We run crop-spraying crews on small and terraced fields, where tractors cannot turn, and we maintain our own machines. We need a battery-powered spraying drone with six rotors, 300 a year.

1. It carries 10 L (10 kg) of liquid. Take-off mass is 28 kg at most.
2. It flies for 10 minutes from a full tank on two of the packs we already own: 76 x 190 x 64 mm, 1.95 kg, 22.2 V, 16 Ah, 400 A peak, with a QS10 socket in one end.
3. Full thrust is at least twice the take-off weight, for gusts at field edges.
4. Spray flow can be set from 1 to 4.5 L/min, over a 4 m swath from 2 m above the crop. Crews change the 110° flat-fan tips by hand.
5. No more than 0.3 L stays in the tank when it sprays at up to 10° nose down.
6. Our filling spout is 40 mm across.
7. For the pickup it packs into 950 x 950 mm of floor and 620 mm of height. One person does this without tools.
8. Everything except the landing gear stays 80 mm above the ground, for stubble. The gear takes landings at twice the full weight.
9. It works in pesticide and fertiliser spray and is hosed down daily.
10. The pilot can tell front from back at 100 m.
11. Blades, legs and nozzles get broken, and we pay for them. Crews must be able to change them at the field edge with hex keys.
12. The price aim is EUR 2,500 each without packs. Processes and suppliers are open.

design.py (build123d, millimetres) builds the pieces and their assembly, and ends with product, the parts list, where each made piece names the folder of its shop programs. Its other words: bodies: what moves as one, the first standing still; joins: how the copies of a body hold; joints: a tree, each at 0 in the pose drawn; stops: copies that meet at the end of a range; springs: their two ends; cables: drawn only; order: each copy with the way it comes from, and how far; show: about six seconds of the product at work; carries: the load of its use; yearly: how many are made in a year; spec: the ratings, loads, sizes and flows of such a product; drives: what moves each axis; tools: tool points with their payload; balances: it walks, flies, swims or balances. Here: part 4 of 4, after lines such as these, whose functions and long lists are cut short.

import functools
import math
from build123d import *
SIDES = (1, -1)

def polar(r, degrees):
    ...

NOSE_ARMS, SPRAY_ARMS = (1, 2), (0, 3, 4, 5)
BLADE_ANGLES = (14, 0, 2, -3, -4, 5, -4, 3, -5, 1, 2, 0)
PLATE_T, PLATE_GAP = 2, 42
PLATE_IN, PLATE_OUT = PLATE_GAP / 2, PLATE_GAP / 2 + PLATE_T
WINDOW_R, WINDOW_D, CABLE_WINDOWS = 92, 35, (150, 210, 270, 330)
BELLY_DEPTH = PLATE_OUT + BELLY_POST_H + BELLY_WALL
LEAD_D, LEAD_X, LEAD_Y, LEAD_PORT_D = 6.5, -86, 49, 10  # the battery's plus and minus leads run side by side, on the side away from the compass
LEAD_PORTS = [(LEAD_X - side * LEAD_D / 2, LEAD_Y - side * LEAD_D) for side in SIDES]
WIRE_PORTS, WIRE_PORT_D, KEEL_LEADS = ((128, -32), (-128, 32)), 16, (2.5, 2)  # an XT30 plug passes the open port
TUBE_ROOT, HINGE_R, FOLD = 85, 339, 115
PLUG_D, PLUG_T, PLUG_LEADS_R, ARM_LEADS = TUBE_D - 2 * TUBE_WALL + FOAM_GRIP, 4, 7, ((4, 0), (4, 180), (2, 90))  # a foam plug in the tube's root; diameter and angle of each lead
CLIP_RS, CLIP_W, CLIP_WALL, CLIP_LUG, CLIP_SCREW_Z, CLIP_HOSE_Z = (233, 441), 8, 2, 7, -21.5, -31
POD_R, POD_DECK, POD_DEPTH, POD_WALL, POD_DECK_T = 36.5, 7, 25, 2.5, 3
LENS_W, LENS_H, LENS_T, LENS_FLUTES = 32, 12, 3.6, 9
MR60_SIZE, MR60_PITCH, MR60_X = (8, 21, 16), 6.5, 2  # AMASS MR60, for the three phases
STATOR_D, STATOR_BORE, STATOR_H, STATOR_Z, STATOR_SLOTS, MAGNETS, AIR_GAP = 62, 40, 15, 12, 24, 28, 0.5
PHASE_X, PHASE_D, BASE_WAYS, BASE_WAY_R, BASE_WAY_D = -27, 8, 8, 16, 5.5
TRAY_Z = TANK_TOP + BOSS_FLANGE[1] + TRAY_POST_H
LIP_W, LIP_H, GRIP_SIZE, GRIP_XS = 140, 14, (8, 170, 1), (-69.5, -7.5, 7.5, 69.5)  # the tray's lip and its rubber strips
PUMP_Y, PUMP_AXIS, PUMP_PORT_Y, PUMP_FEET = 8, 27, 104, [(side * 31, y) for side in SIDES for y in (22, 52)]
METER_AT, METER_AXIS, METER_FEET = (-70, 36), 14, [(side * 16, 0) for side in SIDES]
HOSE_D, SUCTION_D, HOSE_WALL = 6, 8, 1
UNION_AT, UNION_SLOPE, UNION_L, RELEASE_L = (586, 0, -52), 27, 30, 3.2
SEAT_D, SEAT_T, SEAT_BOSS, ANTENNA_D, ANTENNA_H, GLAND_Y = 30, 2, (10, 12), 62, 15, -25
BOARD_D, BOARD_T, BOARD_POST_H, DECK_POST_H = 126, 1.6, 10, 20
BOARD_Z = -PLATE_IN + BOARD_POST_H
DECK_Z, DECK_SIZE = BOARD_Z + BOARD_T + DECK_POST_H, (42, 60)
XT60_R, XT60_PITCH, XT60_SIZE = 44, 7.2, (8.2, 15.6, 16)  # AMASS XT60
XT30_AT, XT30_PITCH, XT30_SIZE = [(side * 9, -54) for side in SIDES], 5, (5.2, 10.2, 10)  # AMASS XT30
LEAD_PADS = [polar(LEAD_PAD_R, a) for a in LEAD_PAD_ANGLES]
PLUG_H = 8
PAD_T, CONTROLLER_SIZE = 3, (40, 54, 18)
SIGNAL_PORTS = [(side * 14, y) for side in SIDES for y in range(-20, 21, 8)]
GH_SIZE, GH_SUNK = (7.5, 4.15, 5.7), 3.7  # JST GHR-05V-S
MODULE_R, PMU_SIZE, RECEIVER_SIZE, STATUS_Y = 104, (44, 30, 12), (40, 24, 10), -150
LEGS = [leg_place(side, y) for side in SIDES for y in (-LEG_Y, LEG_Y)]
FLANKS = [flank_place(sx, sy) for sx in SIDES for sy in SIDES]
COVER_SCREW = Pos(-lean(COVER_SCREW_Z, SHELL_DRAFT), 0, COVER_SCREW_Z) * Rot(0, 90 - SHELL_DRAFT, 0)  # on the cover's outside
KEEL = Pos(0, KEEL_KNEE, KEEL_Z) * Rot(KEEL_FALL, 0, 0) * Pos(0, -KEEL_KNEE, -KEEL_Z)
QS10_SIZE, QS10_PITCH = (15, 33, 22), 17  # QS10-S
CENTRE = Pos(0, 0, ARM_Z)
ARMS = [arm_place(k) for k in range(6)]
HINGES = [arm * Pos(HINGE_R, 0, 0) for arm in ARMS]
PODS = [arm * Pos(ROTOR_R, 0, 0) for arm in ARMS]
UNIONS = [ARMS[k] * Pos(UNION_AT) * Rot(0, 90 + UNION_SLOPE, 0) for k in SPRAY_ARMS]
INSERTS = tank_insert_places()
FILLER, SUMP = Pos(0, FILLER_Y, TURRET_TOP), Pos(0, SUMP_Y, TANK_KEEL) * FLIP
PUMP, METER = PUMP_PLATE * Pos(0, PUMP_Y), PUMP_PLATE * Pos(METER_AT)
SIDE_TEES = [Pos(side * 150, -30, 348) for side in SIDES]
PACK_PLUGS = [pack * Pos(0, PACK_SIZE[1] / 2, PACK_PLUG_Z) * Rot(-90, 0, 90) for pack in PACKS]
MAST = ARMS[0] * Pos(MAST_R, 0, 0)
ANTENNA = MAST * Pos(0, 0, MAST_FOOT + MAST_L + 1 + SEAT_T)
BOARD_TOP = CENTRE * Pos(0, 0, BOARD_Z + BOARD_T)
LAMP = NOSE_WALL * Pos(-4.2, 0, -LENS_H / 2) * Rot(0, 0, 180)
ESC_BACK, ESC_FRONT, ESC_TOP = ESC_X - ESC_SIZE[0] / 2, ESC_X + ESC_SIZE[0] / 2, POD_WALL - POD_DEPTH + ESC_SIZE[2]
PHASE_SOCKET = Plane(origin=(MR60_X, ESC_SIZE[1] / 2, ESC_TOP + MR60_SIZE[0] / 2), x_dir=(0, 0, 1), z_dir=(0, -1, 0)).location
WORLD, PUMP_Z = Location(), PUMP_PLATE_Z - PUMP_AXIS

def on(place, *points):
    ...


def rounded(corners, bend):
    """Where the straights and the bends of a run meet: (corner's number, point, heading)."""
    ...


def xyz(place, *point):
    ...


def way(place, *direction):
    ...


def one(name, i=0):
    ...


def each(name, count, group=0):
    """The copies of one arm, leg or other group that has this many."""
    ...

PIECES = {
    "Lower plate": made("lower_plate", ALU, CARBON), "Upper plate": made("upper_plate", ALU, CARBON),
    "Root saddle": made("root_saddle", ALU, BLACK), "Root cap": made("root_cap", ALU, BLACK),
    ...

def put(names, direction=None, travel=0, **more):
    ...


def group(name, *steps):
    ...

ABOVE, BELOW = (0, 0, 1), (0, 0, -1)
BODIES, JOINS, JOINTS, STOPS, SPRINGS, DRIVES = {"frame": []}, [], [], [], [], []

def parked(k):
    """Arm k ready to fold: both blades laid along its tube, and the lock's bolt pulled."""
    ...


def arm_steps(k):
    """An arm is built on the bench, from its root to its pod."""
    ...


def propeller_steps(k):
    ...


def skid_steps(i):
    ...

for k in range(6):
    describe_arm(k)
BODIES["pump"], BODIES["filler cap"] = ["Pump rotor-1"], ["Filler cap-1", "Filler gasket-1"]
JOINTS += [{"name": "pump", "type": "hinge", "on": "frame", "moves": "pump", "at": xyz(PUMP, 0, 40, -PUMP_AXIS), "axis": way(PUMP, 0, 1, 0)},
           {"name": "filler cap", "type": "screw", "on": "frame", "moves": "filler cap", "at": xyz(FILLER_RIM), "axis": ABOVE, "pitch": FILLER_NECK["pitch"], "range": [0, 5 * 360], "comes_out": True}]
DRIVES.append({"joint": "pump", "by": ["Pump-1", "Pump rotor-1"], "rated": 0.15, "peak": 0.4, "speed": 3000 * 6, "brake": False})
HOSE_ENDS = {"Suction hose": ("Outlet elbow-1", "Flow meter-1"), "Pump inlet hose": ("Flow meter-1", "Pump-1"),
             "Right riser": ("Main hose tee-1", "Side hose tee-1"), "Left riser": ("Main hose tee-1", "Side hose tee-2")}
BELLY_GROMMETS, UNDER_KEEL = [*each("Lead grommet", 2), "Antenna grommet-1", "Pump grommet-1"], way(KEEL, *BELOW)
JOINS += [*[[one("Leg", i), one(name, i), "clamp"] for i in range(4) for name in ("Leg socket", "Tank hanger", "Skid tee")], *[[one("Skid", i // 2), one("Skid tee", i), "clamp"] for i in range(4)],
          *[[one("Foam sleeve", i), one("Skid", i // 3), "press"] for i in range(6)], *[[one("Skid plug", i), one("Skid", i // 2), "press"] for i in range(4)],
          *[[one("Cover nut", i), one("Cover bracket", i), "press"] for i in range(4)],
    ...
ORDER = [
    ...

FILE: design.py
    group("tray", put("Battery tray-1"), put([*each("Grip strip", len(GRIP_XS)), "Lead clip-1"], ABOVE, 16), put("Lead clip screw-1", ABOVE, 14), put("Lead clip nut-1", BELOW, 10)),
    group("tank", put("Tank-1"), *[put(one(name, i), way(place, 0, 0, 1), 14) for name in ("Insert boss", "Tank insert") for i, place in enumerate(INSERTS)],
          put("Filler neck-1", ABOVE, 20), put("Sump neck-1", BELOW, 8),
          put("Strainer-1", BELOW, 45), put("Sump cap-1", BELOW, 16), put(["Outlet elbow-1", "Elbow collar-1"], BELOW, 12), put("@pump", UNDER_KEEL, 10), put(each("Pump bracket screw", 4), UNDER_KEEL, 55),
          put(each("Tray standoff", 4), ABOVE, 12), put("@tray", ABOVE, 10), put(each("Tray screw", 4), ABOVE, 12)),
    put("@tank", BELOW, 290),
    *[step for i, leg in enumerate(LEGS) for step in (put(one("Tank hanger", i), way(leg, 0, 0, -1), 245), put(one("Tank screw", i), way(leg, 0, 0, -1), 50), put(one("Hanger pinch screw", i), way(leg, 0, 1, 0), 16))],
    *skid_steps(0), *skid_steps(1),
    group("board", put("Power board-1"), put([*each("Arm fuse", 6), *each("Arm socket", 6), *each("Accessory socket", 2)], ABOVE, 10)), put("@board", ABOVE, 25), put(each("Deck standoff", 4), ABOVE, 25),
    *[step for k in range(6) for step in arm_steps(k)],
    put(each("Root cap", 12), ABOVE, 25),
    group("top", put("Upper plate-1"), put("Hatch trim-1", ABOVE, 10), *[step for i, flank in enumerate(FLANKS) for step in (
        group(f"bracket {i + 1}", put(one("Cover bracket", i)), put(one("Cover nut", i), way(flank * COVER_SCREW, 0, 0, -1), 5)), put(f"@bracket {i + 1}", ABOVE, 25))], put(each("Bracket rivet", 8), ABOVE, 10)),
    put("@top", ABOVE, 30), put(each("Root screw", 24), ABOVE, 35), put(each("Pillar screw", 4), ABOVE, 14),
    put([*each("Arm plug", 6), *each("Accessory plug", 2)], ABOVE, 35), put("Controller deck-1", ABOVE, 20), put(each("Deck screw", 4), ABOVE, 20), put("Controller pad-1", ABOVE, 20), put("Flight controller-1", ABOVE, 20),
    put([*each("Signal plug", len(SIGNAL_PORTS)), "Power module-1", "Receiver-1"], ABOVE, 15), put("Mast-1", ABOVE, 16), put("Antenna seat-1", ABOVE, 16), put("Antenna-1", ABOVE, 10),
    put("Main hose tee-1", (1, 0, 0), 16), *[put(one(name), in_place="threaded") for name in HOSE_ENDS], put(each("Side hose tee", 2), ABOVE, 14),
    *[put([one("Hose union", j), *each("Union collar", 2, j)], way(union, 0, 0, -1), 18) for j, union in enumerate(UNIONS)],
    put("Cover-1", ABOVE, 130), *[put(one("Cover screw", i), way(flank * COVER_SCREW, 0, 0, 1), 10) for i, flank in enumerate(FLANKS)],
    *[step for k in range(6) for step in propeller_steps(k)],
    group("lid", put("Filler cap-1"), put("Filler gasket-1", BELOW, 25)), put("@lid", ABOVE, 25),
    put(each("Battery", 2), (0, 1, 0), 290), put(each("Battery strap", 2), in_place="tied"), put(each("Battery plug", 2), (0, 1, 0), 16),
]

# ======== Wiring and hoses
# 44.4 V: two 6S packs in series, 70 A in hover, 260 A at full thrust and 330 A at the motors' peak, for seconds, on 8 AWG leads to the power board.
#   Packs and plugs bear 400 A. The main leads have no fuse, which would stop all rotors at once; each controller limits its own current to 55 A.
#   Both leads lie together from the board to the packs, so that their fields cancel at the compass, and are clipped to the tray, so that no pull reaches the board.
#   Pulling a QS10 plug cuts all power.
#   Six XT60 sockets, each behind a 60 A fuse, feed the motor controllers on 12 AWG pairs; each controller drives its stator by three phase leads on an MR60 plug, and its lamp at 5 V.
#   Two XT30 sockets, each behind a 5 A fuse, feed the pump (1.4 A) and the power module.
# 5 V, 3 A: from the power module to the flight controller, which passes it on to antenna, receiver, status lamp and flow meter in their leads.
# Signals: a throttle lead from the flight controller to each motor controller and to the pump. The motors have no brakes or encoders.
# Liquid: strainer, elbow, flow meter and pump on 8 mm hose; then three tees and 6 mm hose to the four nozzles. The tips drawn give 3 to 5 L/min;
#   sizes 01 and 02 go in the same caps, down to 0.8 L/min. The four hoses that cross the hinges are listed as cables
PLUS, MINUS, SIGNAL, HOSE = "#b01818 plastic", "black rubber", "#303034 plastic", "clear"
PLUG_TOP, SMALL_PLUG_TOP, SIGNAL_TOP = BOARD_Z + BOARD_T + XT60_SIZE[2] + PLUG_H, BOARD_Z + BOARD_T + XT30_SIZE[2] + PLUG_H, DECK_Z + PLATE_T + PAD_T + CONTROLLER_SIZE[2]
ARM_PORTS, COIL_START, SLACK_R, SLACK_STEP, SLACK_STEPS = (3, 5, 11, 9, 6, 0), TUBE_ROOT + 16, 10.5, 18, 11
CABLES = []


def at(place, *points, body="frame"):
    return [(body, point) for point in on(place, *points)]


def cable(d, finish, corners, bend=0):
    """Straight runs between corners, each rounded to three diameters or to the radius given."""
    bodies, points = zip(*corners)
    through = [[bodies[i], [round(v, 2) for v in point], [round(v, 4) + 0 for v in heading]] for i, point, heading in rounded(points, bend or 3.2 * d)]
    CABLES.append({"d": d, "finish": finish, "through": [b for a, b in zip([None, *through], through) if a is None or math.dist(a[1], b[1]) > 1.5 or b is through[-1]]})


def from_port(port, rise):
    x, y = SIGNAL_PORTS[port]
    return at(CENTRE, (x, y, SIGNAL_TOP + GH_SIZE[2] - GH_SUNK), (x, y, SIGNAL_TOP + 4 + rise))


def wire_arm(k):
    arm, body = ARMS[k], f"arm {k + 1}"

    def down_the_arm(y, z, phase, *end):
        """Through the foam plug, then loosely coiled in the inner tube: the coils give the length that the fold takes up."""
        plug = [(x, *polar(PLUG_LEADS_R, phase)) for x in (TUBE_ROOT - 10, COIL_START)]
        coils = [(COIL_START + SLACK_STEP * i, *polar(SLACK_R, phase + 90 * i)) for i in range(1, SLACK_STEPS + 1)]
        last = polar(6, phase + 90 * SLACK_STEPS)
        return [*at(arm, *plug, *coils), *at(HINGES[k], (-12, *last)), *at(HINGES[k], (12, *last), body=body), *at(PODS[k], (-150, y, z - 8), *end, body=body)]

    for side, finish, (d, phase) in zip(SIDES, (PLUS, MINUS), ARM_LEADS):
        y, z = side * XT60_PITCH / 2, ESC_TOP - 2.8
        cable(d, finish, [*at(arm, (XT60_R, y, PLUG_TOP), (XT60_R, y, PLUG_TOP + 57)), *down_the_arm(y, 3, phase, (-47, y, -5), (ESC_BACK - 5.5, y, z), (ESC_BACK, y, z))], 12.2)
        cable(1.2, finish, [*at(PODS[k], (ESC_FRONT, 2 * y, z), (24, 2 * y, z), (34, 2 * y, -LENS_H / 2), body=body), *at(PODS[k] * LAMP, (0, -2 * y, 0), body=body)])
    d, phase = ARM_LEADS[2]
    cable(d, SIGNAL, [*from_port(ARM_PORTS[k], 8), *at(arm, (54, 0, 41)), *down_the_arm(0, 8, phase, (-44, 8, -2), (-18, 9, -3), (-18, 9, ESC_TOP))])
    level, plug = PHASE_SOCKET.position.Z, PHASE_SOCKET.position.Y - MR60_SIZE[2] - PLUG_H
    for i in range(3):  # the phase leads lie in a loop, long enough to lift the motor 40 off the tub and reach their plug
        (x, y), pole, wide = polar(1.8, 120 * i), MR60_X + (i - 1) * MR60_PITCH, plug - 9.5 - 3 * i
        cable(3, MINUS, at(PODS[k], (PHASE_X + x, y, STATOR_Z - 2.2), (PHASE_X + x, y, level), (-22 - 1.5 * i, wide, level), (pole, wide, level), (pole, plug, level), body=body), 9.2)


def hose_arm(j, k):
    arm, body, union, tee = ARMS[k], f"arm {k + 1}", UNIONS[j], SIDE_TEES[k in (3, 4)]
    side = 1 if k in (0, 3) else -1  # the side arms take the tees' forward ports
    lead = at(tee, (0, side * 10, 0), (0, 48, 0)) + at(arm, (CLIP_RS[0] - 22, 0, CLIP_HOSE_Z)) if side > 0 else at(tee, (0, -10, 0), (0, -88, 0)) + at(arm, (CLIP_RS[0] - 38, 0, CLIP_HOSE_Z))
    cable(HOSE_D, HOSE, [*lead, *at(arm, (CLIP_RS[0] + 30, 0, CLIP_HOSE_Z)), *at(HINGES[k], (-35, 8, CLIP_HOSE_Z - 5)), *at(HINGES[k], (35, 8, CLIP_HOSE_Z - 5), body=body),
                         *at(arm, (CLIP_RS[1] - 30, 0, CLIP_HOSE_Z), body=body), *at(union, (0, 0, (UNION_AT[2] - CLIP_HOSE_Z) / math.sin(math.radians(UNION_SLOPE))), (0, 0, -3), body=body)], 22)


for k in range(6):
    wire_arm(k)
for j, k in enumerate(SPRAY_ARMS):
    hose_arm(j, k)
for side, finish, pad, port, plug, reach in zip(SIDES, (PLUS, MINUS), LEAD_PADS, LEAD_PORTS, PACK_PLUGS, (32, 24)):  # down through plate and belly and along the tray; plus goes on beside the packs' link
    clipped, pole = TRAY_Z + PLATE_T + LEAD_D / 2 + 1, at(plug, (0, -side * QS10_PITCH / 2, PLUG_H + reach), (0, -side * QS10_PITCH / 2, PLUG_H))
    cable(LEAD_D, finish, [*at(BOARD_TOP, (*pad, 0), (*pad, 22), (*port, 22)), *at(WORLD, (*port, clipped), (port[0], pole[0][1].Y, clipped)), *pole], 20)
cable(LEAD_D, PLUS, [*at(PACK_PLUGS[0], (0, QS10_PITCH / 2, PLUG_H), (0, QS10_PITCH / 2, PLUG_H + 22)), *at(PACK_PLUGS[1], (0, -QS10_PITCH / 2, PLUG_H + 22), (0, -QS10_PITCH / 2, PLUG_H))])


def into_belly(angle, y):
    """From over the flight controller down through the hatch, and through the lower plate's window at that angle."""
    return at(CENTRE * Rot(0, 0, angle), (66, y, 37), (68, y, 0), (WINDOW_R, y, 0), (WINDOW_R, y, -33))


def to_keel(dx, dy, y, z, end):
    """From the belly's left grommet round the tank to a unit under the keel."""
    gx, gy = WIRE_PORTS[1]
    return [*at(CENTRE, (gx + dx, gy + dy, -32 + dy), (gx + dx, gy + dy, -85)), *at(WORLD, (-168 + dx, y, 260), (-168 + dx, y, z + 20)), *at(KEEL, (-115, y, z), (end, y, z))]


for side, finish in zip(SIDES, (PLUS, MINUS)):
    (x0, y0), (x1, y1), dx = *XT30_AT, side * XT30_PITCH / 2
    cable(2, finish, at(CENTRE, (x0 + dx, y0, SMALL_PLUG_TOP), (x0 + dx, y0, PLATE_OUT + 6), (x0 + dx, PMU_SIZE[1] / 2 - MODULE_R, PLATE_OUT + 6)))
    cable(2, finish, [*at(CENTRE, (x1 + dx, y1, SMALL_PLUG_TOP), (x1 + dx, y1, 16), (x1 + dx, -WINDOW_R, 16), (x1 + dx, -WINDOW_R, -33 + side * 1.5)), *to_keel(side * KEEL_LEADS[0], KEEL_LEADS[1], 46 + dx, 108, -24)])
for port, side, z, end in ((8, -1, 108, -24), (10, 1, 124, METER_AT[0] - 12)):  # the pump's throttle, and the flow meter
    cable(2, SIGNAL, [*from_port(port, 12 if port == 8 else 9), *into_belly(210, -2 * side), *to_keel(side * KEEL_LEADS[0], -KEEL_LEADS[1], METER_AT[1], z, end)])
cable(2.5, SIGNAL, [*from_port(7, 10), *at(CENTRE, (2, -34, 47), (6, -MODULE_R + 6, 43.5), (6, -MODULE_R + 6, PLATE_OUT + PMU_SIZE[2]))])
cable(2, SIGNAL, [*from_port(4, 9), *at(CENTRE, (-2, 36, 46), (-8, 72, 28), (-8, MODULE_R - RECEIVER_SIZE[1] / 2, 28))])
cable(2, SIGNAL, [*from_port(2, 13), *at(CENTRE, (2, -12, 51), (-1, -42, 51), (0, -62, 12), (0, -86, 12), (0, -86, -33), (0, STATUS_Y, -33), (0, STATUS_Y, -BELLY_DEPTH))])
cable(3, MINUS, [*from_port(1, 13.5), *into_belly(330, 0), *at(CENTRE, (*WIRE_PORTS[0], -31), (*WIRE_PORTS[0], -58), (152, -30, -58), (176, -22, -22), (184, -18, 18)),
                 *at(MAST, (-2, -6, 42), (0, -5, 72), (0, GLAND_Y, 96)), *at(ANTENNA, (0, GLAND_Y, -3))])

SPIN = {f"rotor {k + 1}": (-1) ** k * 1440 for k in range(6)}
STRAIGHT = {f"blade {i // 2 + 1}{'ab'[i % 2]}": -angle for i, angle in enumerate(BLADE_ANGLES)}
PARK = {name: value + SPIN.get(name, 0) for k in range(6) for name, value in parked(k).items()}
product = {
    "name": "Six-rotor 10 litre crop-spraying drone", "yearly": 300,
    "pieces": PIECES, "bodies": BODIES, "joins": JOINS, "joints": JOINTS, "stops": STOPS, "springs": SPRINGS, "drives": DRIVES, "cables": CABLES, "order": ORDER,
    "balances": True,
    "tools": [{"on": "Tank-1", "at": [0, -4, 219], "payload_kg": 10}],
    "carries": [{"on": ["Tank-1"], "newtons": 100}],
    "show": [{"light": True, "seconds": 0.3}, {"move": {**SPIN, **STRAIGHT, "pump": 1440}, "seconds": 3, "steady": True}, {"move": PARK, "seconds": 1.2}, {"move": {f"fold {k + 1}": FOLD for k in range(6)}, "seconds": 2}],
    "spec": {"grams": 13900, "volts": 44.4, "watts": 3100, "run_hours": 0.17, "size": [None, None, 550],
             "loads": [{"on": "Pod top-1", "newtons": 100, "way": ABOVE, "at": xyz(PODS[0], 0, 0, POD_DECK)}],  # one rotor at full thrust
             "flows": [{"of": "water", "bar": 0.1, "in": xyz(FILLER, 0, 0, -20), "out": xyz(PUMP, -20, PUMP_PORT_Y - PUMP_Y, -PUMP_AXIS), "bore": 4},
                       *[{"of": "water", "bar": 3.5, "in": xyz(PUMP, 20, PUMP_PORT_Y - PUMP_Y, -PUMP_AXIS), "out": xyz(tee), "bore": 3} for tee in SIDE_TEES]]},
}
